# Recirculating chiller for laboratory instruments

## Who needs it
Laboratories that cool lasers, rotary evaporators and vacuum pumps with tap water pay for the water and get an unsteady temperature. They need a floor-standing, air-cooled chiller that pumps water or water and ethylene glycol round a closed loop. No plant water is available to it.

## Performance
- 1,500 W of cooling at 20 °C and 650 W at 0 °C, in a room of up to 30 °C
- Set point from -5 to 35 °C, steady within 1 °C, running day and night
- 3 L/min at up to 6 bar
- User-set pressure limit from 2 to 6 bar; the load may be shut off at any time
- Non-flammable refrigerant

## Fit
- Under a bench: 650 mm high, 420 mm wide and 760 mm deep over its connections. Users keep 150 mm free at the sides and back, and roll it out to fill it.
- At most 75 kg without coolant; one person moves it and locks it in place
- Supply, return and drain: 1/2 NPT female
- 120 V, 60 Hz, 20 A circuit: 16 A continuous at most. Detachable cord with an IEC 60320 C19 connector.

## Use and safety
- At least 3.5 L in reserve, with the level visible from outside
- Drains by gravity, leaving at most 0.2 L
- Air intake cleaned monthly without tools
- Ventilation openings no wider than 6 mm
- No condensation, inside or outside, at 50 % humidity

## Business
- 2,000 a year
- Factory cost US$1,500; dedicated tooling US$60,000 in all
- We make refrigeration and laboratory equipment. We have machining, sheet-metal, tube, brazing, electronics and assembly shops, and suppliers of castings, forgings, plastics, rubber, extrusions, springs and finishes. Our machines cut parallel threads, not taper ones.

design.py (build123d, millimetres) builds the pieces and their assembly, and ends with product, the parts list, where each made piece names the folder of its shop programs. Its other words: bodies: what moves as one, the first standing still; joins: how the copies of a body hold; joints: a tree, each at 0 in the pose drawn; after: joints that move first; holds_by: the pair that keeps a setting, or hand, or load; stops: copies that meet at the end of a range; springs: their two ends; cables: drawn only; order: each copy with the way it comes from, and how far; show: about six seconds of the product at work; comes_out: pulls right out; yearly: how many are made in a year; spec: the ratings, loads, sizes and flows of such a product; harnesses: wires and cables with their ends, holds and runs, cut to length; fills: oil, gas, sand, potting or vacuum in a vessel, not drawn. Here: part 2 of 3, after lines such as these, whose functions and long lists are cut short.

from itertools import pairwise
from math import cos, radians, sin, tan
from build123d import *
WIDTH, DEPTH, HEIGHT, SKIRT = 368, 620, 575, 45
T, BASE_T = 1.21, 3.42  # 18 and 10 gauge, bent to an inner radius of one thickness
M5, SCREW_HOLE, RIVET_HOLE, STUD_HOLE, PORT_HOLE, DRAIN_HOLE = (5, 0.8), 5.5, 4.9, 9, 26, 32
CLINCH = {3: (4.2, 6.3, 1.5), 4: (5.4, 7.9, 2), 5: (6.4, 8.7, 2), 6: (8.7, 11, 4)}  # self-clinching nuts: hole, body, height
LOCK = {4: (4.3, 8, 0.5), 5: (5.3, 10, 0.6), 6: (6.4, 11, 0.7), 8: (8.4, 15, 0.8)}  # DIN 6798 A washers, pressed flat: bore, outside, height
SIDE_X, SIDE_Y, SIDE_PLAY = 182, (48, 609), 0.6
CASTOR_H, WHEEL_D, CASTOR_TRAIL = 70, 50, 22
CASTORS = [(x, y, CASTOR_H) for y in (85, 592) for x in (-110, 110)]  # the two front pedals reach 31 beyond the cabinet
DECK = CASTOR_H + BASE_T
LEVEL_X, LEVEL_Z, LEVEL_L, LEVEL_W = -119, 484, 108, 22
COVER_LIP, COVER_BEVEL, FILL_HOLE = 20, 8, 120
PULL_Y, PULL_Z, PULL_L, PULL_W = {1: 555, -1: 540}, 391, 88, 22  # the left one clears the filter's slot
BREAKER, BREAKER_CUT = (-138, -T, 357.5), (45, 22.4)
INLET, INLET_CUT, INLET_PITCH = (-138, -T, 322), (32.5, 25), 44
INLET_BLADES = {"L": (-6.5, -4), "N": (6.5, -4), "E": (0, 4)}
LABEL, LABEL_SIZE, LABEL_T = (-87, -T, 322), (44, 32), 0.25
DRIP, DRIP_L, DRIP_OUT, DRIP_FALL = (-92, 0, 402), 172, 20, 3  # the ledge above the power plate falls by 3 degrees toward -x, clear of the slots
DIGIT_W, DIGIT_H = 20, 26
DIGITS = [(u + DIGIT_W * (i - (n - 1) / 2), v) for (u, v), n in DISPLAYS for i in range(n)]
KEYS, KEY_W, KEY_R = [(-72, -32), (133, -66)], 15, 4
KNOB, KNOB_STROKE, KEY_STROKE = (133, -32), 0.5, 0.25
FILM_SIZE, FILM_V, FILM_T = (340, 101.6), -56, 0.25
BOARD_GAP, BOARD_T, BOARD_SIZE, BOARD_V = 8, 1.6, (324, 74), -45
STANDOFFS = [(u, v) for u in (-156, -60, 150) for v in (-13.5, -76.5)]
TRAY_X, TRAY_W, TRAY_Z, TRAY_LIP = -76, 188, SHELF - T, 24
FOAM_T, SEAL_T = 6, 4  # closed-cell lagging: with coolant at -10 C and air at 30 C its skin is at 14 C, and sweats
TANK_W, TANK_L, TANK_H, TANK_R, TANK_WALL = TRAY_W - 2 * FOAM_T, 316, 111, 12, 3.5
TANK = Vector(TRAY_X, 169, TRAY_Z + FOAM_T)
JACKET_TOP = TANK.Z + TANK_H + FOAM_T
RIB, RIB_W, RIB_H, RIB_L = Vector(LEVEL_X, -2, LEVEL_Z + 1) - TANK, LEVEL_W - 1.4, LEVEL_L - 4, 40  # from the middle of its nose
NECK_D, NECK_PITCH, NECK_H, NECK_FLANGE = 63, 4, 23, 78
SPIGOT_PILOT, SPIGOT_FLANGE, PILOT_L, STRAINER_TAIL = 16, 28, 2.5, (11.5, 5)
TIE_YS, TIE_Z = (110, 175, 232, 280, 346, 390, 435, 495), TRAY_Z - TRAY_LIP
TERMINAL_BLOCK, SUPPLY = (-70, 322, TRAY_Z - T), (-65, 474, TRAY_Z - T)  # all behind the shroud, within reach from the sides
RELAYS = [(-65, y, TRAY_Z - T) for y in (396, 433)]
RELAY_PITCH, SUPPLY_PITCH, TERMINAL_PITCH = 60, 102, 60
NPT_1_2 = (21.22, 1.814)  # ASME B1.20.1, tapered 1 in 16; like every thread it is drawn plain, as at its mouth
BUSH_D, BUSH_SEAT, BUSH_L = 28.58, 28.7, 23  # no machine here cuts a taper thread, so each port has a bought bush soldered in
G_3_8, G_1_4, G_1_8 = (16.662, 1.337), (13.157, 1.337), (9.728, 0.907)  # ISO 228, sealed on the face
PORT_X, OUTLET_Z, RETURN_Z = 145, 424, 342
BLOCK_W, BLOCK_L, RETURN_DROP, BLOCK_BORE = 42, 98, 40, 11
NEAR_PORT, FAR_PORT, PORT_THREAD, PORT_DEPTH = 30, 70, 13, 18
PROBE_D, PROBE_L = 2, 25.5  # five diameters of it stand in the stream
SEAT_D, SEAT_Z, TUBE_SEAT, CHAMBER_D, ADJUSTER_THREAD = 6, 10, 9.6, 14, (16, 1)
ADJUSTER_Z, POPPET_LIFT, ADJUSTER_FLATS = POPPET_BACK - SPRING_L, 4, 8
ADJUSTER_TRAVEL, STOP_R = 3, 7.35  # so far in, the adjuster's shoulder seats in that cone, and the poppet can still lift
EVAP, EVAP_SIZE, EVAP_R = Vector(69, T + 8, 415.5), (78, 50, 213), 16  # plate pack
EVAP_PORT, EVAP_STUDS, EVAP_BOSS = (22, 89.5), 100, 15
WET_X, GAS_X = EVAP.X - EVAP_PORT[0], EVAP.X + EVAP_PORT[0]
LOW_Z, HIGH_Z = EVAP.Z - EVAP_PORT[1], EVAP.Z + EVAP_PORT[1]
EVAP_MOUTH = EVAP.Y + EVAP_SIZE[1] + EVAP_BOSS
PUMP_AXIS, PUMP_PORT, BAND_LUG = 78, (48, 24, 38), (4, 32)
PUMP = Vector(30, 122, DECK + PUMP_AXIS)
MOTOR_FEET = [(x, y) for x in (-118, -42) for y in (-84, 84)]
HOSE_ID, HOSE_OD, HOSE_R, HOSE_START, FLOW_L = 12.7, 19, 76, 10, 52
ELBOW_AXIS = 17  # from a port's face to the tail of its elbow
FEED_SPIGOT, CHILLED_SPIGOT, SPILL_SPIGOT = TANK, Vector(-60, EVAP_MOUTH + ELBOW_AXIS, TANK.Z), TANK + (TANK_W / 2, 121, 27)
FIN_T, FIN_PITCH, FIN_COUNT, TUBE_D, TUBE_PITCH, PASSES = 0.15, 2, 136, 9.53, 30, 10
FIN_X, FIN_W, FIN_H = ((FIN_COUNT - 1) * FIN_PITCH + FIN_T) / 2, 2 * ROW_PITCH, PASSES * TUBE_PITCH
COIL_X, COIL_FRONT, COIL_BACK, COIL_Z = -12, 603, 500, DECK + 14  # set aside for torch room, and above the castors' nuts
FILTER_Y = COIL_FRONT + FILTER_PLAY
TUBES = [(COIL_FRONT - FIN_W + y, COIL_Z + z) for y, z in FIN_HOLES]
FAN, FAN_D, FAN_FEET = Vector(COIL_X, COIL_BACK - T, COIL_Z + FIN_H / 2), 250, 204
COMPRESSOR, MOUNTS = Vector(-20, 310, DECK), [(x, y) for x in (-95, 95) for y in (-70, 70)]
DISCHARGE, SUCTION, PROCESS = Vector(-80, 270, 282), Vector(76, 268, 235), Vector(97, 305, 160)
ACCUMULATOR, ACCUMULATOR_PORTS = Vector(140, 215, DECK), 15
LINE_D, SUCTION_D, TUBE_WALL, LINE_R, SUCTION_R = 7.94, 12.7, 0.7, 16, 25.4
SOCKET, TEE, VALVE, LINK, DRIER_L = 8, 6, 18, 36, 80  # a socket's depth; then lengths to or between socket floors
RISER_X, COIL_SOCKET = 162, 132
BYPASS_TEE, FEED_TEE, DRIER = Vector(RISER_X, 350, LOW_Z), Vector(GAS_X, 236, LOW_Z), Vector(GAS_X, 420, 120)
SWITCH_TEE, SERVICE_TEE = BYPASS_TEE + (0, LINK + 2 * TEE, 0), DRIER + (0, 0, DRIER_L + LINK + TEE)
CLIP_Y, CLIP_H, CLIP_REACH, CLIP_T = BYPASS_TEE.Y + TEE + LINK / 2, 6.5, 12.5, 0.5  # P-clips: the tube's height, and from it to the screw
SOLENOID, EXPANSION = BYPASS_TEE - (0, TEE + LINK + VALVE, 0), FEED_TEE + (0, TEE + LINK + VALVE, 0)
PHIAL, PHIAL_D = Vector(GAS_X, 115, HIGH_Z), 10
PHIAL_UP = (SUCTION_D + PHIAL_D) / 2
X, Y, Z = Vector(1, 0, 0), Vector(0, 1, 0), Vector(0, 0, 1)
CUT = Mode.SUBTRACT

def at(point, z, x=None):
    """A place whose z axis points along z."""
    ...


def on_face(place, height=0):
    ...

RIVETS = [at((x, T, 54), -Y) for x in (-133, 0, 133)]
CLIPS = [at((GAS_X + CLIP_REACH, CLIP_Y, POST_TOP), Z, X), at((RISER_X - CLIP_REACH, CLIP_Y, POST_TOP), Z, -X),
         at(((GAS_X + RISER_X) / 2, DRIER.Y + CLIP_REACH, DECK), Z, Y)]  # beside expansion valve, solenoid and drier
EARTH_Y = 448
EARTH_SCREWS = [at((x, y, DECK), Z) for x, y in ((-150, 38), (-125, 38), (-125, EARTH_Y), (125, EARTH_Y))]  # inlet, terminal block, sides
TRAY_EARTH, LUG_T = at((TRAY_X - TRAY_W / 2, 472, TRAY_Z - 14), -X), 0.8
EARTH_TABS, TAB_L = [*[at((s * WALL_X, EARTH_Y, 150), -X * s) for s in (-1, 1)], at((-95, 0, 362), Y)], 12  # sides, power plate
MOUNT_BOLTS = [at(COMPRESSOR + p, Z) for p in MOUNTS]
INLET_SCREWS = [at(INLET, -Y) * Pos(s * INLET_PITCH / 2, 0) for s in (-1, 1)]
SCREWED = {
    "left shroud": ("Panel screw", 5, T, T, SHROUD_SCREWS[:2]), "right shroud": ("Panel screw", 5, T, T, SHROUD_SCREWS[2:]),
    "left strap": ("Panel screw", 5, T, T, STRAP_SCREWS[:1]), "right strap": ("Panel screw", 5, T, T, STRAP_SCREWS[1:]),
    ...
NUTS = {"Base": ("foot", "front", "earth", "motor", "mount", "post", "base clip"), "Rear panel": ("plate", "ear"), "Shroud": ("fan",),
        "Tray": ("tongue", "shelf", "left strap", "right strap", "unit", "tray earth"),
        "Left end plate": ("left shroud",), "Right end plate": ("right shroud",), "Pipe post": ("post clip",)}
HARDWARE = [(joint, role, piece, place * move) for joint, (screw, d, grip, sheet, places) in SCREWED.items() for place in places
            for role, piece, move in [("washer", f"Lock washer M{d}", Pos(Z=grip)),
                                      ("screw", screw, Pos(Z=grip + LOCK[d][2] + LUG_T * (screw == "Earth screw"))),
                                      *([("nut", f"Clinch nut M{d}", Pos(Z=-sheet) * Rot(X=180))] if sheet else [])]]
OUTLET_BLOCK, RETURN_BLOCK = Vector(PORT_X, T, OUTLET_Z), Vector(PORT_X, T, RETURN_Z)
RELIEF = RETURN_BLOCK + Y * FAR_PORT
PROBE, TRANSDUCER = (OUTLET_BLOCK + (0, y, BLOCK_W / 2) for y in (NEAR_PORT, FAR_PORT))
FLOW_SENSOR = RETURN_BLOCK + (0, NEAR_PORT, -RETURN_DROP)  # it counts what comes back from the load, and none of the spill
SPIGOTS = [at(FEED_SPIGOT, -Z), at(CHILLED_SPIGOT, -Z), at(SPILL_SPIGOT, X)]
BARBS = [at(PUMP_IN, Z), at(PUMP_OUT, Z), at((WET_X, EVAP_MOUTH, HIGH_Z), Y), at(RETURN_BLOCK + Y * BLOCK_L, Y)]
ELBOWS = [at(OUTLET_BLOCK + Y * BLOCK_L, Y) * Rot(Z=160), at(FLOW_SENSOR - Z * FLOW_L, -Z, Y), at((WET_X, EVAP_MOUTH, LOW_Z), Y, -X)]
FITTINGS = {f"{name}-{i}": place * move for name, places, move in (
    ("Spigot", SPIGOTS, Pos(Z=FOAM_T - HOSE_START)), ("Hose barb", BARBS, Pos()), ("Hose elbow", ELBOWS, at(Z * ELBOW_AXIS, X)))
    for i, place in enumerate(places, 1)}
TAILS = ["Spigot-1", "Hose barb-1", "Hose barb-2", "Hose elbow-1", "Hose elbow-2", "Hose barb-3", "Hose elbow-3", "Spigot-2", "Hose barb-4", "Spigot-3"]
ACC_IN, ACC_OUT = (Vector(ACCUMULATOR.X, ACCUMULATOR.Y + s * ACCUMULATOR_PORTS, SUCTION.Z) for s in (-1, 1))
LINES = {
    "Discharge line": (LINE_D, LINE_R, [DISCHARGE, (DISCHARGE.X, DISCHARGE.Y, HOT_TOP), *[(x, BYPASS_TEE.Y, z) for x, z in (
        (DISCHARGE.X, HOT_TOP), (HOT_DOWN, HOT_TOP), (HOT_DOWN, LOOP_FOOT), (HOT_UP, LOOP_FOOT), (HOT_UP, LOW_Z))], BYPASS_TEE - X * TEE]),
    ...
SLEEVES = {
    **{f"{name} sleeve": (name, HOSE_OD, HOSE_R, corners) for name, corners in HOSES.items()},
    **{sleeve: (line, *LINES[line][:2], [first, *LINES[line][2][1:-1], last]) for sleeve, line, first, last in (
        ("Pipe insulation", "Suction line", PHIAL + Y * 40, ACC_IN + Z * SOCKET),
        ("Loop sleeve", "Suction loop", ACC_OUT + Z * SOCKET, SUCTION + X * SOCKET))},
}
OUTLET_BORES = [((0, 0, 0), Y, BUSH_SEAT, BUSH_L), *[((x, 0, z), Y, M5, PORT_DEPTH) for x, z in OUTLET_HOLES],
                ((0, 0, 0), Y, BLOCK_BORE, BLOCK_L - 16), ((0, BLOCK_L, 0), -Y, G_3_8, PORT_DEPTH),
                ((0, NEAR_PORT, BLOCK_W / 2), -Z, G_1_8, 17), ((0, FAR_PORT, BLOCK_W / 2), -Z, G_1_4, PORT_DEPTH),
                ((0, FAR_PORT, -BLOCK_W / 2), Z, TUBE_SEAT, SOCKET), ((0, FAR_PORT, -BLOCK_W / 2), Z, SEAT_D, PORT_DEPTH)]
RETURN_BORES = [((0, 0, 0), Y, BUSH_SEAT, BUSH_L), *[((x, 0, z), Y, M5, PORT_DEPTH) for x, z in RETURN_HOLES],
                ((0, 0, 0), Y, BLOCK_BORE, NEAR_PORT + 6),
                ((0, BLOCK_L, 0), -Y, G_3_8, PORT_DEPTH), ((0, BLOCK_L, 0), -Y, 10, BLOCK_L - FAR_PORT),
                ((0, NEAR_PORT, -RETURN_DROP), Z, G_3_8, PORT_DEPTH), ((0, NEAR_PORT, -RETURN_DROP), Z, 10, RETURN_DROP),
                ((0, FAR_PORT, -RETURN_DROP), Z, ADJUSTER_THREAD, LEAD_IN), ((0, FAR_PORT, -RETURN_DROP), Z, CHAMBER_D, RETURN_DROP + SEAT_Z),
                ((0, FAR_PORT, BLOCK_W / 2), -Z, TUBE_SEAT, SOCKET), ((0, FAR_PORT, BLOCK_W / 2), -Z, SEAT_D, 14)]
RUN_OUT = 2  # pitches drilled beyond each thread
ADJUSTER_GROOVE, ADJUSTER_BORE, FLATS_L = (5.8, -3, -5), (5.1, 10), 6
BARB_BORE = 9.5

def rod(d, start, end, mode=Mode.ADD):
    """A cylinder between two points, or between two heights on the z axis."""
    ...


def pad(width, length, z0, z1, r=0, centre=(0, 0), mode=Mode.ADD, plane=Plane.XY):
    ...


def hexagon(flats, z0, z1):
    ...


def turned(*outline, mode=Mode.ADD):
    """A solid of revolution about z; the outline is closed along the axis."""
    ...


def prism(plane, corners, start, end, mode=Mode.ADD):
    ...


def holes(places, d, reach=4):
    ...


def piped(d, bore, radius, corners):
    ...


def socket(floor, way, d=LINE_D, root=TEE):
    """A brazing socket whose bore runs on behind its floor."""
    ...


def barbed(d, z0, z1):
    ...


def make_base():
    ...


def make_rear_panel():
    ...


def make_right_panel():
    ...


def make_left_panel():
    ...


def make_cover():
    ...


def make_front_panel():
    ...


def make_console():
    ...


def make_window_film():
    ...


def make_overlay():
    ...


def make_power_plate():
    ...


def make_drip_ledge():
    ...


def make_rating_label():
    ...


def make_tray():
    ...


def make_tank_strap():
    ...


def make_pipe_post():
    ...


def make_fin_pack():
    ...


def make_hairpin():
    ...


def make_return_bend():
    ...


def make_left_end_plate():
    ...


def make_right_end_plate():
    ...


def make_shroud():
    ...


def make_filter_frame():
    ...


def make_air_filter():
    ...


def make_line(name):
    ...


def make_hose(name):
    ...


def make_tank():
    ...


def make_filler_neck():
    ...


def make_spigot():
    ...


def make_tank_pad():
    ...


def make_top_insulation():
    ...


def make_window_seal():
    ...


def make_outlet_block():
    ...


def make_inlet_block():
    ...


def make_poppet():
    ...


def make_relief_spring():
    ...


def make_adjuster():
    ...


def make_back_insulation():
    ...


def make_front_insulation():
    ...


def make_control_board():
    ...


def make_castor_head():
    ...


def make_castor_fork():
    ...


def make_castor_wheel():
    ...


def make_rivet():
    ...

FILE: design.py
def snap_body(width, length, depth):
    """A body that fills a panel cut-out, with a barb at each end behind the sheet."""
    pad(width - 0.4, length - 0.4, -depth, 0)
    for s in (-1, 1):
        prism(Plane.XZ, [(s * (width / 2 - 0.2), -T), (s * (width / 2 + 0.6), -T), (s * (width / 2 - 0.2), -T - 5)], -4, 4)


def make_pocket_pull():
    with BuildPart() as pull:
        snap_body(PULL_L, PULL_W, 13)
        pad(PULL_L + 6, PULL_W + 5, 0, 1, 2)
        pad(PULL_L - 3.4, PULL_W - 3.4, -11.5, 1, 2, mode=CUT)
    return pull.part


def make_breaker():
    with BuildPart() as breaker:
        snap_body(*BREAKER_CUT, 38)
        pad(50, 26, 0, 2.5, 1.5)
        pad(33, 19, -9, 2.5, mode=CUT)
        rod(3, (0, -10, -1), (0, 10, -1))
    return breaker.part


def make_rocker():
    with BuildPart() as rocker:
        prism(Plane.XZ, [(-15, -5), (15, -1.2), (14, 8.5), (0, 4), (-15, 3)], -9.2, 9.2)
        rod(3.2, (0, -10, -1), (0, 10, -1), CUT)
    return rocker.part


def make_mains_inlet():
    with BuildPart() as inlet:  # IEC 60320 C20
        pad(55, 32, 0, 3, 7)
        pad(INLET_CUT[0] - 0.4, INLET_CUT[1] - 0.4, -22, 0, 1)
        pad(29, 21, -17, 3, 3, mode=CUT)
        for blade in INLET_BLADES.values():
            pad(5, 2, -17, -2, centre=blade)
        with Locations([(s * INLET_PITCH / 2, 0, 3) for s in (-1, 1)]):
            CounterSinkHole(1.7, 3.36, counter_sink_angle=90)
    return inlet.part


def make_port_bush():
    with BuildPart() as bush:
        rod(BUSH_D, 0, BUSH_L)
        rod(NPT_1_2[0], 0, PORT_DEPTH, CUT)
        Hole(8.5)
    return bush.part


def hose_adapter(hose, tip):
    with BuildPart() as adapter:
        rod(NPT_1_2[0], -11, 2)
        hexagon(22, 2, 8)
        barbed(hose, 8, tip)
        Hole(hose / 2 - 1.6)
    return adapter.part


def make_outlet_adapter():
    return hose_adapter(12.7, 30)


def make_inlet_adapter():
    return hose_adapter(15.9, 33)


def make_drain_plug():
    with BuildPart() as plug:
        rod(NPT_1_2[0], -10, 4)
        hexagon(26, 4, 12)
        chamfer(plug.edges().group_by(Axis.Z)[-1], 0.8)
    return plug.part


def make_knob():
    with BuildPart() as knob:
        turned((16.5, 0), (16.5, 3), (14.8, 18), (13, 18), (12.6, 18.8))
        with PolarLocations(18.6, 12):
            with Locations(Pos(Z=12) * Rot(Y=-6.5)):
                Cylinder(4, 18, mode=CUT)
        rod(24, 0, 6, CUT)
        with BuildSketch():
            Circle(3)
            with Locations((0, 3)):
                Rectangle(6, 3, mode=CUT)
        extrude(amount=16.5, mode=CUT)
    return knob.part


def make_encoder():
    with BuildPart() as body:
        pad(12, 13.2, 0, 6.5, 0.8)
        rod(7, 6.5, 13.5)
        rod(5.1, 3.4, 13.5, CUT)
    return body.part


def make_encoder_shaft():
    with BuildPart() as shaft:
        turned((2.5, 4.1), (2.5, 14), (3, 14), (3, 26.5))
        pad(6, 3, 15, 27, centre=(0, 3), mode=CUT)
    return shaft.part


def make_key_switch():
    with BuildPart() as switch:
        pad(6, 6, 0, 3.5)
        rod(3.6, 1.5, 3.5, CUT)
    return switch.part


def make_key():
    with BuildPart() as key:
        pad(KEY_W, KEY_W, 5.5, BOARD_GAP - 0.05, KEY_R)
        chamfer(key.edges().group_by(Axis.Z)[-1], 0.4)
        rod(3.5, 1.5 + KEY_STROKE, 5.5)
    return key.part


def make_digit():
    with BuildPart() as digit:
        pad(DIGIT_W - 0.2, DIGIT_H, 0, BOARD_GAP)
        with BuildSketch(Plane.XY.offset(BOARD_GAP)):
            with Locations([(0.15 * v, v) for v in (-9, 0, 9)]):
                SlotOverall(8, 1.8)
            with Locations([(u + 0.15 * v, v) for u in (-5, 5) for v in (-4.5, 4.5)]):
                SlotOverall(7.5, 1.8, rotation=82)
            with Locations((7.5, -9.5)):
                Circle(1)
        extrude(amount=-0.3, mode=CUT)
    return digit.part


def make_fill_cap():
    with BuildPart() as cap:
        rod(NECK_D + 6, -16, 2.5)
        rod(NECK_D, -16, 0, CUT)
        with PolarLocations(NECK_D / 2 + 4, 24):
            Cylinder(2, 40, mode=CUT)
        Hole(0.75)  # vent
    return cap.part


def make_compressor():
    with BuildPart() as compressor:
        with BuildSketch(Plane.XY.offset(17)):
            Ellipse(102, 80)
        extrude(amount=195)
        fillet(compressor.edges().group_by(Axis.Z)[-1], 40)
        pad(220, 170, 14, 17, 12)
        holes([(x, y, 15) for x, y in MOUNTS], 16)
        pad(44, 62, 110, 170, 4, (-118, 0))  # start relay, capacitor and overload protector
        socket(DISCHARGE - COMPRESSOR, Z, root=20)
        socket(PROCESS - COMPRESSOR, X, root=40)
        socket(SUCTION - COMPRESSOR, X, SUCTION_D, 30)
    return compressor.part


def make_compressor_mount():
    with BuildPart() as mount:  # a rubber grommet round a steel sleeve
        turned((14, 0), (14, 14), (8, 14), (8, 17), (11, 17), (11, 23))
        Hole(3.3)
    return mount.part


def make_accumulator():
    with BuildPart() as vessel:
        rod(64, 0, 152)
        fillet(vessel.edges().filter_by(GeomType.CIRCLE), 8)
        rod(54, 5, 147, CUT)
        rod(8, -15, 0)
        for port in (ACC_IN, ACC_OUT):
            socket(port - ACCUMULATOR, Z, SUCTION_D, 18)
    return vessel.part


def make_fan_motor():
    reach = FAN_FEET / 2 ** 0.5
    with BuildPart() as motor:
        rod(92, 22, 70)
        rod(8, -12, 22)
        for angle in range(45, 360, 90):
            prism(Plane.XZ.rotated((0, 0, angle)), [(reach + 8, 0), (reach + 8, 2), (reach - 9, 2), (reach - 9, 32), (40, 32), (40, 30),
                                                    (reach - 11, 30), (reach - 11, 0)], -8, 8)
        with BuildSketch(Plane.XY.offset(32)):  # guard
            for r in range(130, 50, -18):
                Circle(r)
                Circle(r - 2, mode=CUT)
        extrude(amount=2)
        holes(GridLocations(FAN_FEET, FAN_FEET, 2, 2).locations, SCREW_HOLE)
    return motor.part


def make_fan_blade():
    with BuildPart() as fan:
        with PolarLocations(FAN_D / 4 + 12, 5):
            with Locations(Rot(X=28)):
                Box(FAN_D / 2, 66, 1.5)
        Cylinder(FAN_D / 2, 60, mode=Mode.INTERSECT)
        rod(76, -17, 21.5)
        rod(8.1, -12.2, 22, CUT)
    return fan.part


def make_tee():
    with BuildPart() as tee:
        for way in (Z, -Z, X):
            socket(way * TEE, way)
        rod(LINE_D - 2 * TUBE_WALL + 0.2, -TEE, TEE, CUT)
    return tee.part


def make_drier():
    with BuildPart() as drier:
        turned((10, 4), (21, 14), (21, DRIER_L - 14), (10, DRIER_L - 4))
        socket(Z * 0, -Z)
        socket(Z * DRIER_L, Z, root=DRIER_L)
    return drier.part


def line_valve():
    """A valve body that is brazed in a line along y; its top works stand along z."""
    pad(18, 22, -9, 12, 2)
    for way in (Y, -Y):
        socket(way * VALVE, way, root=VALVE)


def make_expansion_valve():
    with BuildPart() as valve:
        line_valve()
        turned((7, 12), (7, 26), (21, 29), (21, 33), (4, 37))
        hexagon(14, -24, -9)
    return valve.part


def make_sensing_phial():
    with BuildPart() as phial:
        rod(PHIAL_D, (0, PHIAL_UP, -25), (0, PHIAL_UP, 25))
    return phial.part


def make_phial_strap():
    with BuildPart() as strap:
        for wall, mode in ((0.5, Mode.ADD), (0, CUT)):
            rod(SUCTION_D + 2 * wall, -6, 6, mode)
            rod(PHIAL_D + 2 * wall, (0, PHIAL_UP, -6), (0, PHIAL_UP, 6), mode)
            pad(PHIAL_D + 2 * wall, PHIAL_UP, -6, 6, centre=(0, PHIAL_UP / 2), mode=mode)
    return strap.part


def make_solenoid_valve():
    with BuildPart() as valve:
        line_valve()
        rod(11, 12, 52)
    return valve.part


def make_solenoid_coil():
    with BuildPart() as coil:
        pad(30, 36, 12, 50, 5)
        Hole(5.5)
    return coil.part


def make_pressure_switch():
    with BuildPart() as switch:
        turned((LINE_D / 2, 0), (LINE_D / 2, 40), (12, 43), (12, 54), (9, 54), (9, 68))
    return switch.part


def make_service_valve():
    with BuildPart() as valve:
        rod(LINE_D, 0, 28)
        hexagon(11, 28, 33)
        rod(12, 33, 45)
    return valve.part


def make_evaporator():
    width, thick, length = EVAP_SIZE
    dx, dz = EVAP_PORT
    mouth = thick + EVAP_BOSS
    with BuildPart() as pack:
        pad(width, length, -thick, 0, EVAP_R, plane=Plane.XZ)
        for s, d in ((-1, LINE_D), (1, SUCTION_D)):
            rod(16, (0, 0, s * EVAP_STUDS / 2), (0, T - EVAP.Y, s * EVAP_STUDS / 2))
            rod(8, (0, 0, s * EVAP_STUDS / 2), (0, -EVAP.Y - 9, s * EVAP_STUDS / 2))
            rod(24, (-dx, thick, s * dz), (-dx, mouth, s * dz))
            rod(G_3_8[0], (-dx, thick - 5, s * dz), (-dx, mouth, s * dz), CUT)
            socket(Vector(dx, mouth - SOCKET, s * dz), Y, d, 12)
        rod(27, (-dx, 0, -dz), (-dx, -EVAP.Y - 4, -dz))  # drain
        rod(NPT_1_2[0], (-dx, 5, -dz), (-dx, -EVAP.Y - 4, -dz), CUT)
        for s in (-1, 1):  # the channels of each side as one room
            pad(24, length - 10, 4 - thick, -4, 11, (s * dx, 0), CUT, Plane.XZ)
    return pack.part


def make_insulating_tape():
    width, thick, length = EVAP_SIZE
    with BuildPart() as tape:
        pad(width + 2 * FOAM_T, length + 2 * FOAM_T, -thick, 0, EVAP_R + FOAM_T)
        pad(width, length, -thick, 0, EVAP_R, mode=CUT)
    return tape.part


def make_sleeve(name):
    _, d, radius, corners = SLEEVES[name]
    return piped(d + 2 * FOAM_T, d + 0.4, radius, corners)


def make_phial_lagging():
    with BuildPart() as tape:  # wound over phial and line together
        for wall, mode in ((FOAM_T, Mode.ADD), (0, CUT)):
            rod(SUCTION_D + 2 * wall, -40, 40, mode)
            rod(PHIAL_D + 2 * wall, (0, PHIAL_UP, -25 - wall), (0, PHIAL_UP, 25 + wall), mode)
            pad(PHIAL_D + 2 * wall, PHIAL_UP, -25 - wall, 25 + wall, centre=(0, PHIAL_UP / 2), mode=mode)
    return tape.part


def make_tank_lagging():
    with BuildPart() as tape:
        pad(TRAY_W, TANK_L + 2 * FOAM_T, -FOAM_T, TANK_H + FOAM_T, TANK_R + FOAM_T)
        pad(TANK_W, TANK_L, -FOAM_T, TANK_H + FOAM_T, TANK_R, mode=CUT)
        pad(RIB_W, RIB_H, 0, -RIB.Y, 10, (RIB.X, RIB.Z), CUT, Plane.XZ)
        holes([Pos(-TANK) * SPIGOTS[2]], SPIGOT_FLANGE, FOAM_T)
    return tape.part


def make_port_lagging():
    with BuildPart() as tape:  # over both blocks; the adjuster stays free below
        for wall, mode in ((FOAM_T, Mode.ADD), (0, CUT)):
            pad(BLOCK_W + 2 * wall, BLOCK_L + wall, FLOW_SENSOR.Z, PROBE.Z + wall, 0, (PORT_X, T + (BLOCK_L + wall) / 2), mode)
        holes([Pos(TRANSDUCER), ELBOWS[0], BARBS[3]], 26, FOAM_T)
        holes([PROBE], 16, FOAM_T)
        holes([FITTINGS["Hose elbow-1"] * Pos(Z=30)], HOSE_OD + 2 * FOAM_T, 30 - HOSE_START)
    return tape.part


def make_pump_lagging():
    along, aside, up = PUMP_PORT
    with BuildPart() as tape:
        for wall, mode in ((FOAM_T, Mode.ADD), (0, CUT)):
            rod(62 + 2 * wall, 24, 76 + wall, mode)
            for s in (-1, 1):
                rod(25 + 2 * wall, (s * aside, -4 - wall, along), (s * aside, up + HOSE_START, along), mode)
    return tape.part


def make_accumulator_lagging():
    with BuildPart() as tape:
        rod(64 + 2 * FOAM_T, 0, 152 + FOAM_T)
        rod(64, 0, 152, CUT)
        holes([ACC_IN - ACCUMULATOR, ACC_OUT - ACCUMULATOR], 15.2, 20)
    return tape.part


def make_p_clip():
    with BuildPart() as clip:
        with BuildSketch(Plane.XZ):
            with Locations((-CLIP_REACH, 0)):
                Rectangle(CLIP_REACH + 6, 2 * CLIP_T, align=Align.MIN)
            with Locations((-CLIP_REACH, CLIP_H)):
                Circle(CLIP_H)
                Circle(CLIP_H - CLIP_T, mode=CUT)
        extrude(amount=6, both=True)
        Hole(2.65)
    return clip.part


def make_pump_motor():
    with BuildPart() as motor:  # its axis is z; the foot lies at -y
        turned((26, 0), (26, -4), (21, -6), (21, -14), (60, -16), (71.5, -28), (71.5, -183), (60, -195))
        pad(70, 20, -130, -30, centre=(0, 10 - PUMP_AXIS))
        pad(188, 3, -130, -30, centre=(0, 1.5 - PUMP_AXIS))
        holes([at((y, -PUMP_AXIS, x), Y) for x, y in MOTOR_FEET], 6.6)
        pad(44, 24, -182, -140, 4, (0, 76))  # terminal box
        pad(12, 4.8, -12, 0, mode=CUT)  # slot in the shaft's end
    return motor.part


def make_pump():
    along, aside, up = PUMP_PORT
    with BuildPart() as pump:
        turned((26, 0), (26, 4), (21, 6), (21, 22), (31, 24), (31, 72), (27, 76))
        pad(11, 4.6, -10, 0)  # drive tang
        for s in (-1, 1):
            rod(25, (s * aside, -4, along), (s * aside, up, along))
            rod(G_3_8[0], (s * aside, 2, along), (s * aside, up, along), CUT)
        rod(11, (-aside, 10, along), (aside, 10, along), CUT)  # the way past the vanes
    return pump.part


def make_band_clamp():
    reach, height = BAND_LUG
    with BuildPart() as band:  # strip of 0.8
        turned((23, -6), (26.8, -4.5), (26.8, 4.5), (23, 6))
        pad(2 * reach, height + 5, -4.4, 4.4, centre=(0, (height + 5) / 2))
        turned((22, -7), (23, -5.2), (26, -4), (26, 4), (23, 5.2), (22, 7), mode=CUT)
        pad(2 * reach - 1.6, 2 * height, -7, 7, centre=(0, height), mode=CUT)
        holes([at((0, height, 0), X)], 4.5, reach)
    return band.part


def make_hose_barb():
    with BuildPart() as barb:
        rod(G_3_8[0], -10, 0)
        hexagon(22, 0, 8)
        barbed(HOSE_ID, 8, 32)
        Hole(BARB_BORE / 2)
    return barb.part


def make_hose_elbow():
    with BuildPart() as tail:
        barbed(HOSE_ID, 9, 29)
    with BuildPart() as elbow:  # R3/8, ISO 7-1: it seals in the thread, wherever its tail points
        rod(G_3_8[0], -9.5, 2)
        pad(18, 18, 2, ELBOW_AXIS + 9, 2)
        add(at(Z * ELBOW_AXIS, X) * tail.part)
        rod(10, -9.5, ELBOW_AXIS + 5, CUT)
        rod(BARB_BORE, (0, 0, ELBOW_AXIS), (29, 0, ELBOW_AXIS), CUT)
    return elbow.part


def make_strainer():
    tail, deep = STRAINER_TAIL
    top = TANK_H + NECK_H - PILOT_L - 1
    with BuildPart() as strainer:  # stands in the feed spigot; the cap keeps it down, and it lifts out by its stem
        turned((tail / 2, -deep), (tail / 2, 0), (7.5, 0), (7.5, 2), (20, 2), (20, 44), (3, 46), (3, top - 6), (8, top - 4), (8, top))
        turned((BARB_BORE / 2, -deep), (BARB_BORE / 2, 4), (18, 4), (18, 42), mode=CUT)
        with PolarLocations(19, 8):  # the gauze over these windows is not drawn
            with Locations(Z * 23):
                Box(6, 11, 36, mode=CUT)
    return strainer.part


def make_hose_clamp():
    with BuildPart() as clamp:  # its ear is pinched
        for wall, mode in ((0.6, Mode.ADD), (0, CUT)):
            rod(HOSE_OD - 1 + 2 * wall, -3.5, 3.5, mode)
            pad(0.8 + 2 * wall, 4, -3.5, 3.5, 0, (0, HOSE_OD / 2), mode)
            pad(6 + 2 * wall, 1.4 + 2 * wall, -3.5, 3.5, 0.6 + wall, (0, HOSE_OD / 2 + 2.2), mode)
    return clamp.part


def make_flow_sensor():
    with BuildPart() as sensor:
        turned((G_3_8[0] / 2, -10), (G_3_8[0] / 2, 0), (13, 0), (13, FLOW_L))
        pad(22, 16, 12, 36, 2, (0, -16))
        rod(G_3_8[0], FLOW_L - PORT_THREAD, FLOW_L, CUT)
        Hole(BARB_BORE / 2)
    return sensor.part


def make_temperature_probe():
    with BuildPart() as probe:
        turned((PROBE_D / 2, -PROBE_L), (PROBE_D / 2, -8), (G_1_8[0] / 2, -8), (G_1_8[0] / 2, 0), (4, 0), (4, 20))
        hexagon(14, 0, 7)
    return probe.part


def make_pressure_transducer():
    with BuildPart() as transducer:
        turned((G_1_4[0] / 2, -11), (G_1_4[0] / 2, 0), (10.5, 0), (10.5, 38), (5, 42))
        hexagon(22, 0, 10)
        rod(3.5, -11, 6, CUT)
    return transducer.part


def make_relay():
    with BuildPart() as relay:
        pad(50, 34, 0, 30, 2)
        pad(RELAY_PITCH + 9, 14, 0, 3, 3)
        holes([(s * RELAY_PITCH / 2, 0) for s in (-1, 1)], 4.5)
    return relay.part


def make_power_supply():
    with BuildPart() as supply:
        pad(90, 39, 0, 28, 2)
        pad(SUPPLY_PITCH + 10, 14, 0, 3, 3)
        holes([(s * SUPPLY_PITCH / 2, 0) for s in (-1, 1)], 4.5)
    return supply.part


def make_terminal_block():
    with BuildPart() as block:
        pad(24, 108, 0, 18, 1)
        pad(18, TERMINAL_PITCH + 12, 0, 3, 2, (18, 0))
        holes([(20, s * TERMINAL_PITCH / 2) for s in (-1, 1)], 4.5)
    return block.part


def pan_screw(d, length):
    head, high = {3: (5.6, 2.4), 4: (8, 3.1), 5: (9.5, 3.7)}[d]
    with BuildPart() as screw:
        rod(head, 0, high)
        fillet(screw.edges().sort_by(Axis.Z)[-1], 0.58 * high)
        rod(d, -length, 0)
        for size in ((d, d / 5), (d / 5, d)):
            pad(*size, high / 2, high, mode=CUT)
    return screw.part


def make_inlet_screw():
    with BuildPart() as screw:
        turned((3.36, 0), (1.5, -1.86), (1.5, -8))
        with BuildSketch():
            RegularPolygon(1, 6, major_radius=False)
        extrude(amount=-1.3, mode=CUT)
    return screw.part


def hex_bolt(length):
    with BuildPart() as bolt:
        hexagon(10, 0, 4)
        rod(6, -length, 0)
    return bolt.part


def nut(d, flats, high, insert=0):
    with BuildPart() as body:
        hexagon(flats, 0, high)
        if insert:
            turned((0.47 * flats, high), (0.4 * flats, high + insert))
        Hole(d / 2)
    return body.part


def clinch_nut(d):
    hole, outside, high = CLINCH[d]
    with BuildPart() as body:
        turned((hole / 2, -0.9), (hole / 2, 0), (outside / 2, 0), (outside / 2, high))
        Hole(d / 2)
    return body.part


def make_earth_tab():
    with BuildPart() as tab:
        pad(8, 8, 0, 0.8)
        pad(6.3, 0.8, 0, TAB_L)
    return tab.part


def ring(bore, d, high):
    with BuildPart() as body:
        rod(d, 0, high)
        Hole(bore / 2)
    return body.part


def make_dome_nut():
    with BuildPart() as body:
        rod(12.3, 0, 16)
        fillet(body.edges().sort_by(Axis.Z)[-1], 6)
        hexagon(13, 0, 6.4)
        rod(8, 0, 9.6, CUT)
    return body.part


def make_o_ring():
    with BuildPart() as seal:
        Torus(6.25, 0.75)
    return seal.part


if __name__ == "__main__":
    def copies(piece, places, lift=0):
        return [place * Pos(Z=lift) * piece for place in places]

    def hardware(piece):
        return [place for _, _, name, place in HARDWARE if name == piece]

    def across(x, way, pairs):
        return [at((x, *a), way, Vector(0, *b) - Vector(0, *a)) for a, b in pairs]

    pump_place, passes = at(PUMP, X), list(pairwise(TUBES))
    assembly = Compound(children=[
        Pos() * make_base(),  # Base-1
        Pos() * make_rear_panel(),  # Rear panel-1
        Pos() * make_right_panel(),  # Right panel-1
        Pos() * make_left_panel(),  # Left panel-1
        Pos() * make_cover(),  # Cover-1
        Pos() * make_front_panel(),  # Front panel-1
        Pos() * make_console(),  # Console-1
        Pos() * make_power_plate(),  # Power plate-1
        Pos(DRIP) * Rot(Y=-DRIP_FALL) * make_drip_ledge(),  # Drip ledge-1
        Pos() * make_tray(),  # Tray-1
        Pos() * make_tank_strap(),  # Tank strap-1
        at(LABEL, -Y) * make_rating_label(),  # Rating label-1
        *copies(make_pocket_pull(), [at((s * SIDE_X, PULL_Y[s], PULL_Z), X * s) for s in (-1, 1)]),  # Pocket pull
        *copies(make_castor_head(), [Pos(p) for p in CASTORS]),  # Castor head
        *copies(make_castor_fork(), [Pos(p) for p in CASTORS]),  # Castor fork
        *copies(make_castor_wheel(), [at((x, y + CASTOR_TRAIL, WHEEL_D / 2), X) for x, y, _ in CASTORS]),  # Castor wheel
        *copies(nut(10, 16, 8.4, 3), [Pos(p) for p in CASTORS], BASE_T),  # Castor nut
        on_face((0, 0)) * make_window_film(),  # Window film-1
        on_face((0, 0), FILM_T) * make_overlay(),  # Overlay-1
        on_face((0, 0), -BOARD_GAP - BOARD_T) * make_control_board(),  # Control board-1
        *copies(make_digit(), [on_face(p, -BOARD_GAP) for p in DIGITS]),  # LED digit
        on_face(KNOB, -BOARD_GAP) * make_encoder(),  # Encoder-1
        on_face(KNOB, -BOARD_GAP) * make_encoder_shaft(),  # Encoder shaft-1
        *copies(make_key_switch(), [on_face(p, -BOARD_GAP) for p in KEYS]),  # Key switch
        on_face(KEYS[0], -BOARD_GAP) * make_key(),  # Units key-1
        on_face(KEYS[1], -BOARD_GAP) * make_key(),  # Power key-1
        on_face(KNOB, 2) * make_knob(),  # Knob-1
        *copies(ring(3, 4.2, BOARD_GAP), [on_face(p) * Rot(X=180) for p in STANDOFFS]),  # Standoff
        *copies(pan_screw(3, 6), [on_face(p) * Rot(X=180) for p in STANDOFFS], BOARD_GAP + BOARD_T),  # Board screw
        at(BREAKER, -Y) * make_breaker(),  # Breaker-1
        at(BREAKER, -Y) * make_rocker(),  # Rocker-1
        at(INLET, -Y) * make_mains_inlet(),  # Mains inlet-1
        *copies(make_relay(), [at(p, -Z) for p in RELAYS]),  # Relay
        at(SUPPLY, -Z) * make_power_supply(),  # Power supply-1
        at(TERMINAL_BLOCK, -Z) * make_terminal_block(),  # Terminal block-1
        at((COIL_X - FIN_X, COIL_FRONT - FIN_W, COIL_Z), X) * make_fin_pack(),  # Fin pack-1
        *copies(make_hairpin(), across(COIL_SOCKET + SOCKET, -X, passes[::2])),  # Hairpin
        *copies(make_return_bend(), across(COIL_SOCKET, X, passes[1::2])),  # Return bend
        *copies(ring(LINE_D + 0.1, TUBE_D, SOCKET), [at((COIL_SOCKET, *TUBES[i]), X) for i in (0, -1)]),  # Reducing bush
        Pos() * make_left_end_plate(),  # Left end plate-1
        Pos() * make_right_end_plate(),  # Right end plate-1
        Pos() * make_shroud(),  # Shroud-1
        Pos() * make_filter_frame(),  # Filter frame-1
        at((0, FILTER_Y + T, (DECK + TRAY_Z + 1) / 2), Y) * make_air_filter(),  # Air filter-1
        at(FAN, -Y) * make_fan_motor(),  # Fan motor-1
        at(FAN, -Y) * make_fan_blade(),  # Fan blade-1
        Pos(COMPRESSOR) * make_compressor(),  # Compressor-1
        *copies(make_compressor_mount(), MOUNT_BOLTS),  # Compressor mount
        Pos(ACCUMULATOR) * make_accumulator(),  # Accumulator-1
        Pos(DRIER) * make_drier(),  # Drier-1
        Pos(EXPANSION) * make_expansion_valve(),  # Expansion valve-1
        at(PHIAL, -Y) * make_sensing_phial(),  # Sensing phial-1
        at(PHIAL, -Y) * make_phial_strap(),  # Phial strap-1
        Pos(SOLENOID) * make_solenoid_valve(),  # Solenoid valve-1
        Pos(SOLENOID) * make_solenoid_coil(),  # Solenoid coil-1
        Pos(SWITCH_TEE + Z * TEE) * make_pressure_switch(),  # Pressure switch-1
        *copies(make_service_valve(), [at(PROCESS, X), at(SERVICE_TEE + X * TEE, X)]),  # Service valve
        *copies(make_tee(), [at(SERVICE_TEE, Z), at(FEED_TEE, Y), at(SWITCH_TEE, Y, Z), at(BYPASS_TEE, Y, -X)]),  # Tee
        *copies(make_line("Link tube"), [at(SERVICE_TEE, -Z), at(FEED_TEE, Y), at(BYPASS_TEE, Y), at(BYPASS_TEE, -Y)], TEE),  # Link tube
        Pos() * make_line("Discharge line"),  # Discharge line-1
        Pos() * make_line("Condenser line"),  # Condenser line-1
        Pos() * make_line("Bypass line"),  # Bypass line-1
        Pos() * make_line("Liquid line"),  # Liquid line-1
        Pos() * make_line("Valve line"),  # Valve line-1
        Pos() * make_line("Feed line"),  # Feed line-1
        Pos() * make_line("Suction line"),  # Suction line-1
        Pos() * make_line("Suction loop"),  # Suction loop-1
        Pos() * make_pipe_post(),  # Pipe post-1
        *copies(make_p_clip(), CLIPS),  # P-clip
        *copies(ring(LINE_D, 2 * (CLIP_H - CLIP_T), 19), [p * at((-CLIP_REACH, -9.5, CLIP_H), Y) for p in CLIPS]),  # Clip cushion
        Pos() * make_sleeve("Pipe insulation"),  # Pipe insulation-1
        Pos() * make_sleeve("Loop sleeve"),  # Loop sleeve-1
        at((GAS_X, EVAP_MOUTH, LOW_Z), Y) * ring(LINE_D, LINE_D + 2 * FOAM_T, FEED_TEE.Y - TEE - SOCKET - EVAP_MOUTH),  # Feed lagging-1
        at(PHIAL, -Y) * make_phial_lagging(),  # Phial lagging-1
        Pos(ACCUMULATOR) * make_accumulator_lagging(),  # Accumulator lagging-1
        Pos(EVAP) * make_evaporator(),  # Evaporator-1
        at(EVAP, -Y) * make_back_insulation(),  # Back insulation-1
        at(EVAP + Y * EVAP_SIZE[1], Y) * make_front_insulation(),  # Front insulation-1
        at(EVAP, -Y) * make_insulating_tape(),  # Insulating tape-1
        at((WET_X, -4, LOW_Z), -Y, Z) * make_drain_plug(),  # Drain plug-1
        Pos(TANK) * make_tank(),  # Tank-1
        Pos(TANK + Z * TANK_H) * make_filler_neck(),  # Filler neck-1
        Pos(TANK - Z * FOAM_T) * make_tank_pad(),  # Tank pad-1
        Pos(TANK + Z * TANK_H) * make_top_insulation(),  # Top insulation-1
        Pos(TANK) * make_tank_lagging(),  # Tank lagging-1
        at((LEVEL_X, T, TANK.Z + RIB.Z), Y) * make_window_seal(),  # Window seal-1
        Pos(FEED_SPIGOT + Z * PILOT_L) * make_strainer(),  # Strainer-1
        Pos(TANK + Z * (TANK_H + NECK_H)) * make_fill_cap(),  # Fill cap-1
        Pos(TANK.X, TANK.Y, JACKET_TOP) * ring(FILL_HOLE, FILL_HOLE + 20, HEIGHT - T - JACKET_TOP),  # Spill collar-1
        *copies(make_spigot(), SPIGOTS),  # Spigot
        pump_place * make_pump_motor(),  # Pump motor-1
        pump_place * make_pump(),  # Pump-1
        pump_place * make_pump_lagging(),  # Pump lagging-1
        pump_place * make_band_clamp(),  # Band clamp-1
        at(PUMP + Z * BAND_LUG[1], -Y) * Pos(Z=BAND_LUG[0]) * pan_screw(4, 16),  # Band screw-1
        at(PUMP + Z * BAND_LUG[1], Y) * Pos(Z=BAND_LUG[0]) * nut(4, 7, 3.2, 1.8),  # Band nut-1
        Pos(OUTLET_BLOCK) * make_outlet_block(),  # Outlet block-1
        Pos(RETURN_BLOCK) * make_inlet_block(),  # Inlet block-1
        *copies(make_port_bush(), [at(OUTLET_BLOCK, Y), at(RETURN_BLOCK, Y)]),  # Port bush
        Pos() * make_port_lagging(),  # Port lagging-1
        at(OUTLET_BLOCK, -Y, Z) * make_outlet_adapter(),  # Outlet adapter-1
        at(RETURN_BLOCK, -Y, Z) * make_inlet_adapter(),  # Inlet adapter-1
        Pos(RELIEF + Z * (BLOCK_W / 2 - SOCKET)) * make_line("Relief tube"),  # Relief tube-1
        Pos(RELIEF) * make_poppet(),  # Poppet-1
        Pos(RELIEF + Z * ADJUSTER_Z) * make_relief_spring(),  # Relief spring-1
        Pos(RELIEF + Z * ADJUSTER_Z) * make_adjuster(),  # Adjuster-1
        Pos(RELIEF + Z * (ADJUSTER_Z + sum(ADJUSTER_GROOVE[1:]) / 2)) * make_o_ring(),  # O-ring-1
        at(RELIEF - Z * RETURN_DROP, -Z) * nut(16, 24, 8),  # Lock nut-1
        Pos(PROBE) * make_temperature_probe(),  # Temperature probe-1
        Pos(TRANSDUCER) * make_pressure_transducer(),  # Pressure transducer-1
        at(FLOW_SENSOR, -Z, Y) * make_flow_sensor(),  # Flow sensor-1
        *copies(make_hose_barb(), BARBS),  # Hose barb
        *copies(make_hose_elbow(), ELBOWS),  # Hose elbow
        Pos() * make_hose("Tank hose"),  # Tank hose-1
        Pos() * make_sleeve("Tank hose sleeve"),  # Tank hose sleeve-1
        Pos() * make_hose("Supply hose"),  # Supply hose-1
        Pos() * make_sleeve("Supply hose sleeve"),  # Supply hose sleeve-1
        Pos() * make_hose("Return hose"),  # Return hose-1
        Pos() * make_sleeve("Return hose sleeve"),  # Return hose sleeve-1
        Pos() * make_hose("Chilled hose"),  # Chilled hose-1
        Pos() * make_sleeve("Chilled hose sleeve"),  # Chilled hose sleeve-1
        Pos() * make_hose("Spill hose"),  # Spill hose-1
        Pos() * make_sleeve("Spill hose sleeve"),  # Spill hose sleeve-1
        *copies(make_hose_clamp(), [FITTINGS[tail] for tail in TAILS], HOSE_START + 8),  # Hose clamp
        *copies(make_rivet(), RIVETS, T),  # Rivet
        *copies(make_earth_tab(), EARTH_TABS),  # Earth tab
        *copies(make_dome_nut(), hardware("Dome nut")),  # Dome nut
        *copies(pan_screw(5, 6), hardware("Panel screw")),  # Panel screw
        *copies(pan_screw(5, 8), hardware("Frame screw")),  # Frame screw
        *copies(pan_screw(5, 12), hardware("Port screw")),  # Port screw
        *copies(pan_screw(5, 8), hardware("Earth screw")),  # Earth screw
        *copies(pan_screw(4, 8), hardware("Unit screw")),  # Unit screw
        *copies(hex_bolt(12), hardware("Motor bolt")),  # Motor bolt
        *copies(hex_bolt(35), hardware("Mount bolt")),  # Mount bolt
        *copies(ring(*LOCK[4]), hardware("Lock washer M4")),  # Lock washer M4
        *copies(ring(*LOCK[5]), hardware("Lock washer M5")),  # Lock washer M5
        *copies(ring(*LOCK[6]), hardware("Lock washer M6")),  # Lock washer M6
        *copies(ring(*LOCK[8]), hardware("Lock washer M8")),  # Lock washer M8
        *copies(clinch_nut(4), hardware("Clinch nut M4")),  # Clinch nut M4
        *copies(clinch_nut(5), hardware("Clinch nut M5")),  # Clinch nut M5
        *copies(clinch_nut(6), hardware("Clinch nut M6")),  # Clinch nut M6
        *copies(clinch_nut(3), [p * Rot(X=180) for p in INLET_SCREWS], T),  # Clinch nut M3
        *copies(make_inlet_screw(), INLET_SCREWS, 3),  # Inlet screw
        *copies(ring(6.4, 18, 1.6), MOUNT_BOLTS, 23),  # Mount washer
        at(ACCUMULATOR - Z * BASE_T, -Z) * nut(8, 13, 6.8, 2.4),  # Accumulator nut-1
    ])


def each(name, first, last=None):
    """Copies 1 to first, or first to last."""
    return [f"{name}-{i}" for i in (range(first, last + 1) if last else range(1, first + 1))]


def made(material, finish, *names, **more):
    return {n: {"folder": n.lower().replace(" ", "_"), "material": material, "finish": finish, **more} for n in names}


def bought(name, material, finish, grams, *threads, **more):
    return {"bought": name, "material": material, "finish": finish, "grams": grams, **({"threads": threads} if threads else {}), **more}


def thread(male, size, start, end):
    return {"male": male, "d": size[0], "pitch": size[1], "from": start, "to": end, **({"taper": "1:16"} if size == NPT_1_2 else {})}


def port_threads(bores):
    return [thread(False, size, mouth, Vector(mouth) + way * (depth - RUN_OUT * size[1]))
            for mouth, way, size, depth in bores if isinstance(size, tuple)]


def put(names, way=None, travel=40, **more):
    return {"put": [names] if isinstance(names, str) else names, **({"from": way, "travel": travel} if way else {}), **more}


def group(name, way, travel, *steps):
    """Built aside, then brought in along one way, or along a list of moves."""
    return [{"group": name, "steps": steps}, put("@" + name, way, travel) if travel else put("@" + name, path=way)]


def fitted(role, *joints):
    """The names of the nuts, washers or screws of these joints."""
    return [f"{piece}-{sum(before[2] == piece for before in HARDWARE[:i + 1])}"
            for i, (joint, what, piece, _) in enumerate(HARDWARE) if what == role and joint in joints]


def head_way(joint):
    return SCREWED[joint][4][0].z_axis.direction


def screwed(*joints):
    return [put(fitted(role, joint), head_way(joint)) for joint in joints for role in ("washer", "screw")]


def clinched(sheet):
    return [put(f"{sheet}-1"), *[put(fitted("nut", joint), -head_way(joint), 10) for joint in NUTS[sheet]]]


WHITE, BLUE = "#dcdde3 paint", "#08428c paint"
CASTOR = "swivel castor 50 x 18, stem M10 x 15, brake, 40 kg"
KEY = "tactile switch 6 x 6 with a 15 mm square cap, 1.6 N"
ENCODER = "rotary encoder 11 mm, 20 detents, flatted shaft 6 x 20, push switch"
BREAKER_UNIT = "rocker switch and thermal circuit breaker, 2-pole, 20 A, snap-in"
FAN_UNIT = "axial fan 250 mm with guard, 120 V 130 W, 1700 m3/h, 200 Pa, thermally protected"
COMPRESSOR_UNIT = "hermetic compressor R-134a, 1/2 hp, 120 V 900 W, with starting gear, overload protector and mounts"
SOLENOID_UNIT = "hot-gas solenoid valve 5/16 ODF, normally closed, 24 V 8 W"
EXPANSION_UNIT = "thermostatic expansion valve R-134a, 1.8 kW, 5/16 ODF"
COIL = [name for i in range(1, PASSES + 1) for name in (f"Hairpin-{i}", f"Return bend-{i}")][:-1]
LIQUID = ["Liquid line-1", "Drier-1", "Link tube-1", "Tee-1", "Valve line-1", "Expansion valve-1", "Link tube-2", "Tee-2", "Feed line-1"]
HOT_GAS = ["Tee-4", "Link tube-3", "Tee-3", "Condenser line-1"]
BRAZED = [["Compressor-1", "Discharge line-1", *HOT_GAS, "Reducing bush-1", *COIL, "Reducing bush-2", *LIQUID, "Evaporator-1",
           "Suction line-1", "Accumulator-1", "Suction loop-1", "Compressor-1", "Service valve-1"],
          ["Tee-4", "Link tube-4", "Solenoid valve-1", "Bypass line-1", "Tee-2"], ["Tee-3", "Pressure switch-1"], ["Tee-1", "Service valve-2"]]
RELIEF_TURN = 360 * ADJUSTER_TRAVEL / ADJUSTER_THREAD[1]  # from the drawn 4.2 bar out to 0.4, or in to 8, where the shoulder seats
LOCK_TURN, NUT_OFF = 1170, 6300

def end(on, by, place, out, row=Y, pitch=4):
    return {"on": on, "by": by, "at": Vector(place), "out": out, "row": row, "pitch": pitch}


def ties(x, first, last):
    return {f"t{i}": {"tie": "Tray-1", "at": (x, TIE_YS[i], TIE_Z + 2), "along": Y} for i in range(first, last + 1)}


def breaker_end(side):
    return end("Breaker-1", "spade 6.3", Vector(BREAKER) + (14 * side, 38, 0), Y, Z, 11)


def tab_end(i):
    blade = EARTH_TABS[i - 1] * Pos(Z=TAB_L)
    return end(f"Earth tab-{i}", "spade 6.3", blade.position, blade.z_axis.direction, blade.x_axis.direction)


def earth_end(i, out=-Y):
    seat = [*EARTH_SCREWS, TRAY_EARTH][i - 1] * Pos(Z=LOCK[5][2])
    return end(f"Earth screw-{i}", "ring M5", seat.position, out, seat.z_axis.direction)


INLET_HARNESS = {
    "name": "Inlet", "after": fitted("screw", "plate")[-1],
    "ends": {"inlet": {**end("Mains inlet-1", "spade 6.3", Vector(INLET) + Y * 22, Y, X),
                       "pins": {pin: Vector(INLET) + (x, 22, z) for pin, (x, z) in INLET_BLADES.items()}},
             "breaker": breaker_end(-1), "earth": earth_end(1)},
    "runs": [["inlet", 80, (-145, 68, 335), "breaker"], ["inlet", 275, (-138, 48, 295), (-150, 16, 150), "earth"]],
    "wires": [["L", "inlet.L", "breaker.1", "AWG12 black", 15.7], ["N", "inlet.N", "breaker.2", "AWG12 white", 15.7],
              ["PE", "inlet.E", "earth.1", "AWG12 green-yellow"]],
}
MAINS_HARNESS = {
    "name": "Mains", "after": fitted("screw", "shelf")[-1],
    "ends": {"breaker": breaker_end(1), "earth": earth_end(2), "tray": earth_end(5, -Z), "plate": tab_end(3),
             **{pole: end("Terminal block-1", "spring", Vector(TERMINAL_BLOCK) + (-12, 36 * i, -10), -X, pitch=6) for i, pole in enumerate(("pe", "n", "l"), -1)},
             **{f"relay{i}": end(f"Relay-{i}", "spade 6.3", Vector(p) + (-25, 0, -18), -X, pitch=8.5) for i, p in enumerate(RELAYS, 1)},
             "supply": end("Power supply-1", "ferrule", Vector(SUPPLY) + (-45, 0, -15), -X, pitch=8),
             "compressor": end("Compressor-1", "spade 6.3", COMPRESSOR + (-125, 0, 170), Z, pitch=12),
             "fan": end("Fan motor-1", "lead", FAN + (-46, -55, 0), -X),
             "pump": end("Pump motor-1", "lead", PUMP + (-161, 0, 88), Z)},
    "holds": ties(-160, 0, 6),
    "runs": [["breaker", 100, "t0"], {"via": ["t0", 67, "t1", 58, "t2", 49, "t3", 68, "t4", 45, "t5", 46, "t6"], "cover": "spiral"},
             ["t6", 75, "supply"], ["t6", 78, "tray"],
             ["earth", 390, (-125, 16, 150), (-165, 82, 300), (-165, 85, 385), "t0"], ["pump", 205, (-140, 95, 340), (-155, 85, 395), "t0"],
             ["compressor", 230, (-155, 205, 380), "t2"], ["fan", 262, (-140, 430, 300), (-155, 372, 385), "t4"],
             ["plate", 132, (-98, 66, 372), (-150, 88, 398), "t0"],
             ["t2", 130, "pe"], ["t3", 113, "n"], ["t3", 143, "l"], ["t4", 92, "relay1"], ["t5", 88, "relay2"]],
    "wires": [["PE", "pe.5", "tray.1", "AWG12 green-yellow"], ["PE", "pe.6", "plate.1", "AWG12 green-yellow"],  # AWG12 for the 20 A breaker
              ["L1", "breaker.1", "l.1", "AWG12 black", 15.7], ["N1", "breaker.2", "n.1", "AWG12 white", 15.7],
              ["PE", "earth.1", "pe.1", "AWG12 green-yellow"],
              ["L1", "l.5", "supply.1", "AWG12 black", 0.4], ["N1", "n.5", "supply.2", "AWG12 white", 0.4],
              # The fan runs with the pump, and so goes on after a high-pressure trip
              *[wire for way, (unit, relay, tab, amps) in enumerate((("compressor", 1, 1, 9), ("fan", 2, 3, 1.3), ("pump", 2, 1, 5)), 2) for wire in (
                  ["L1", f"l.{way}", f"relay{relay}.{tab}", "AWG12 black", amps],
                  [f"L_{unit.upper()}", f"relay{relay}.{tab + 1}", f"{unit}.1", "AWG12 red", amps], ["N1", f"n.{way}", f"{unit}.2", "AWG12 white", amps],
                  ["PE", f"pe.{way}", f"{unit}.3", "AWG12 green-yellow"])]],
}
SIDE_EARTHS = [{
    "name": f"{side} earth", "after": fitted("screw", "shelf")[-1],
    "ends": {"base": earth_end(i + 2, -X * s), "panel": tab_end(i)},
    "runs": [["base", 190, (s * 80, EARTH_Y, 115), "panel"]], "wires": [["PE", "base.1", "panel.1", "AWG12 green-yellow"]],
} for side, i, s in (("Left", 1, -1), ("Right", 2, 1))]
CONTROL_HARNESS = {
    "name": "Control", "after": fitted("screw", "shelf")[-1],
    "ends": {**{ref: {"board": "Control board-1", "ref": ref} for ref in ("J1", "J2", "J3")},
             "supply": end("Power supply-1", "ferrule", Vector(SUPPLY) + (45, 0, -22), X, pitch=8),
             **{f"relay{i}": end(f"Relay-{i}", "spade 4.8", Vector(p) + (25, 0, -22), X, pitch=16) for i, p in enumerate(RELAYS, 1)},
             "solenoid": end("Solenoid coil-1", "lead", SOLENOID + (0, -18, 38), -Y, X),
             "switch": end("Pressure switch-1", "lead", SWITCH_TEE + Z * (TEE + 68), Z),
             "probe": end("Temperature probe-1", "lead", PROBE + Z * 20, Z, pitch=2),
             "pressure": end("Pressure transducer-1", "lead", TRANSDUCER + Z * 42, Z, pitch=2),
             "flow": end("Flow sensor-1", "lead", FLOW_SENSOR - (24, 0, 24), -X, pitch=2)},
    "holds": {**ties(24, 1, 7), "fork": {"at": (100, 105, 455), "along": (-1, 0.2, -0.3)}},
    "runs": [*[[ref, free, (35, 560, 445), "t7"] for ref, free in (("J1", 160), ("J2", 160), ("J3", 180))],
             {"via": ["t7", 62, "t6", 47, "t5", 46, "t4", 68, "t3", 50, "t2", 59, "t1", 140, (26, 135, 420), "fork"], "cover": "spiral"},
             ["supply", 78, (15, 465, 398), "t6"], ["relay2", 92, (12, 420, 398), "t5"], ["relay1", 98, (12, 380, 398), "t4"],
             ["switch", 190, (120, 400, 440), (50, 410, 412), "t6"], ["solenoid", 185, (110, 245, 385), (45, 250, 400), "t3"],
             ["probe", 120, (126, 60, 490), "fork"], ["pressure", 80, "fork"], ["flow", 230, (108, 70, 290), (110, 80, 400), "fork"]],
    "wires": [["VIN", "supply.1", "J1.1", "AWG22 red", 0.7], ["GND", "supply.2", "J1.2", "AWG22 black", 0.7],
              *[[net, f"J2.{pin}", to, f"AWG22 {'red' if pin % 2 else 'blue'}", 0.35] for pin, (net, to) in enumerate((
                  ("SAFE", "relay1.1"), ("COMP", "relay1.2"), ("+24V", "relay2.1"), ("PUMP", "relay2.2"),
                  ("+24V", "solenoid.1"), ("SOL", "solenoid.2"), ("+24V", "switch.1"), ("SAFE", "switch.2")), 1)],
              *[[net, f"J3.{pin}", to, "AWG24 " + {"GND": "black", "+5V": "orange"}.get(net, "white"), 0.02] for pin, (net, to) in enumerate((
                  ("TEMP", "probe.1"), ("GND", "probe.2"), ("+5V", "pressure.1"), ("P_IN", "pressure.2"), ("GND", "pressure.3"),
                  ("+5V", "flow.1"), ("FLOW", "flow.2"), ("GND", "flow.3")), 1)]],
}

product = {
    "name": "Recirculating laboratory chiller",
    "yearly": 2000,
    "pieces": {
        **made("steel DC01", WHITE, "Rear panel", "Right panel", "Left panel", "Cover", "Power plate", "Drip ledge"),
        **made("steel DC01", BLUE, "Front panel", "Console", "Filter frame"),
        **made("galvanised steel DX51D", "zinc steel", "Base", "Tray", "Tank strap", "Left end plate", "Right end plate", "Shroud", "Pipe post"),
        **made("aluminium 3003-H14", "aluminium", "Fin pack"),  # a stack of single fins
        **made("copper", "copper", "Hairpin", set=True),
        **made("copper", "copper", "Return bend", *LINES),
        **made("HDPE", "#d5ded8 plastic", "Filler neck", threads=[thread(True, (NECK_D, NECK_PITCH), Z * NECK_H, Z * 4)]),
        **made("HDPE", "#d5ded8 plastic", "Tank", "Spigot"),
        **made("brass C360", "brass", "Outlet block", threads=port_threads(OUTLET_BORES)),
        **made("brass C360", "brass", "Inlet block", threads=port_threads(RETURN_BORES)),
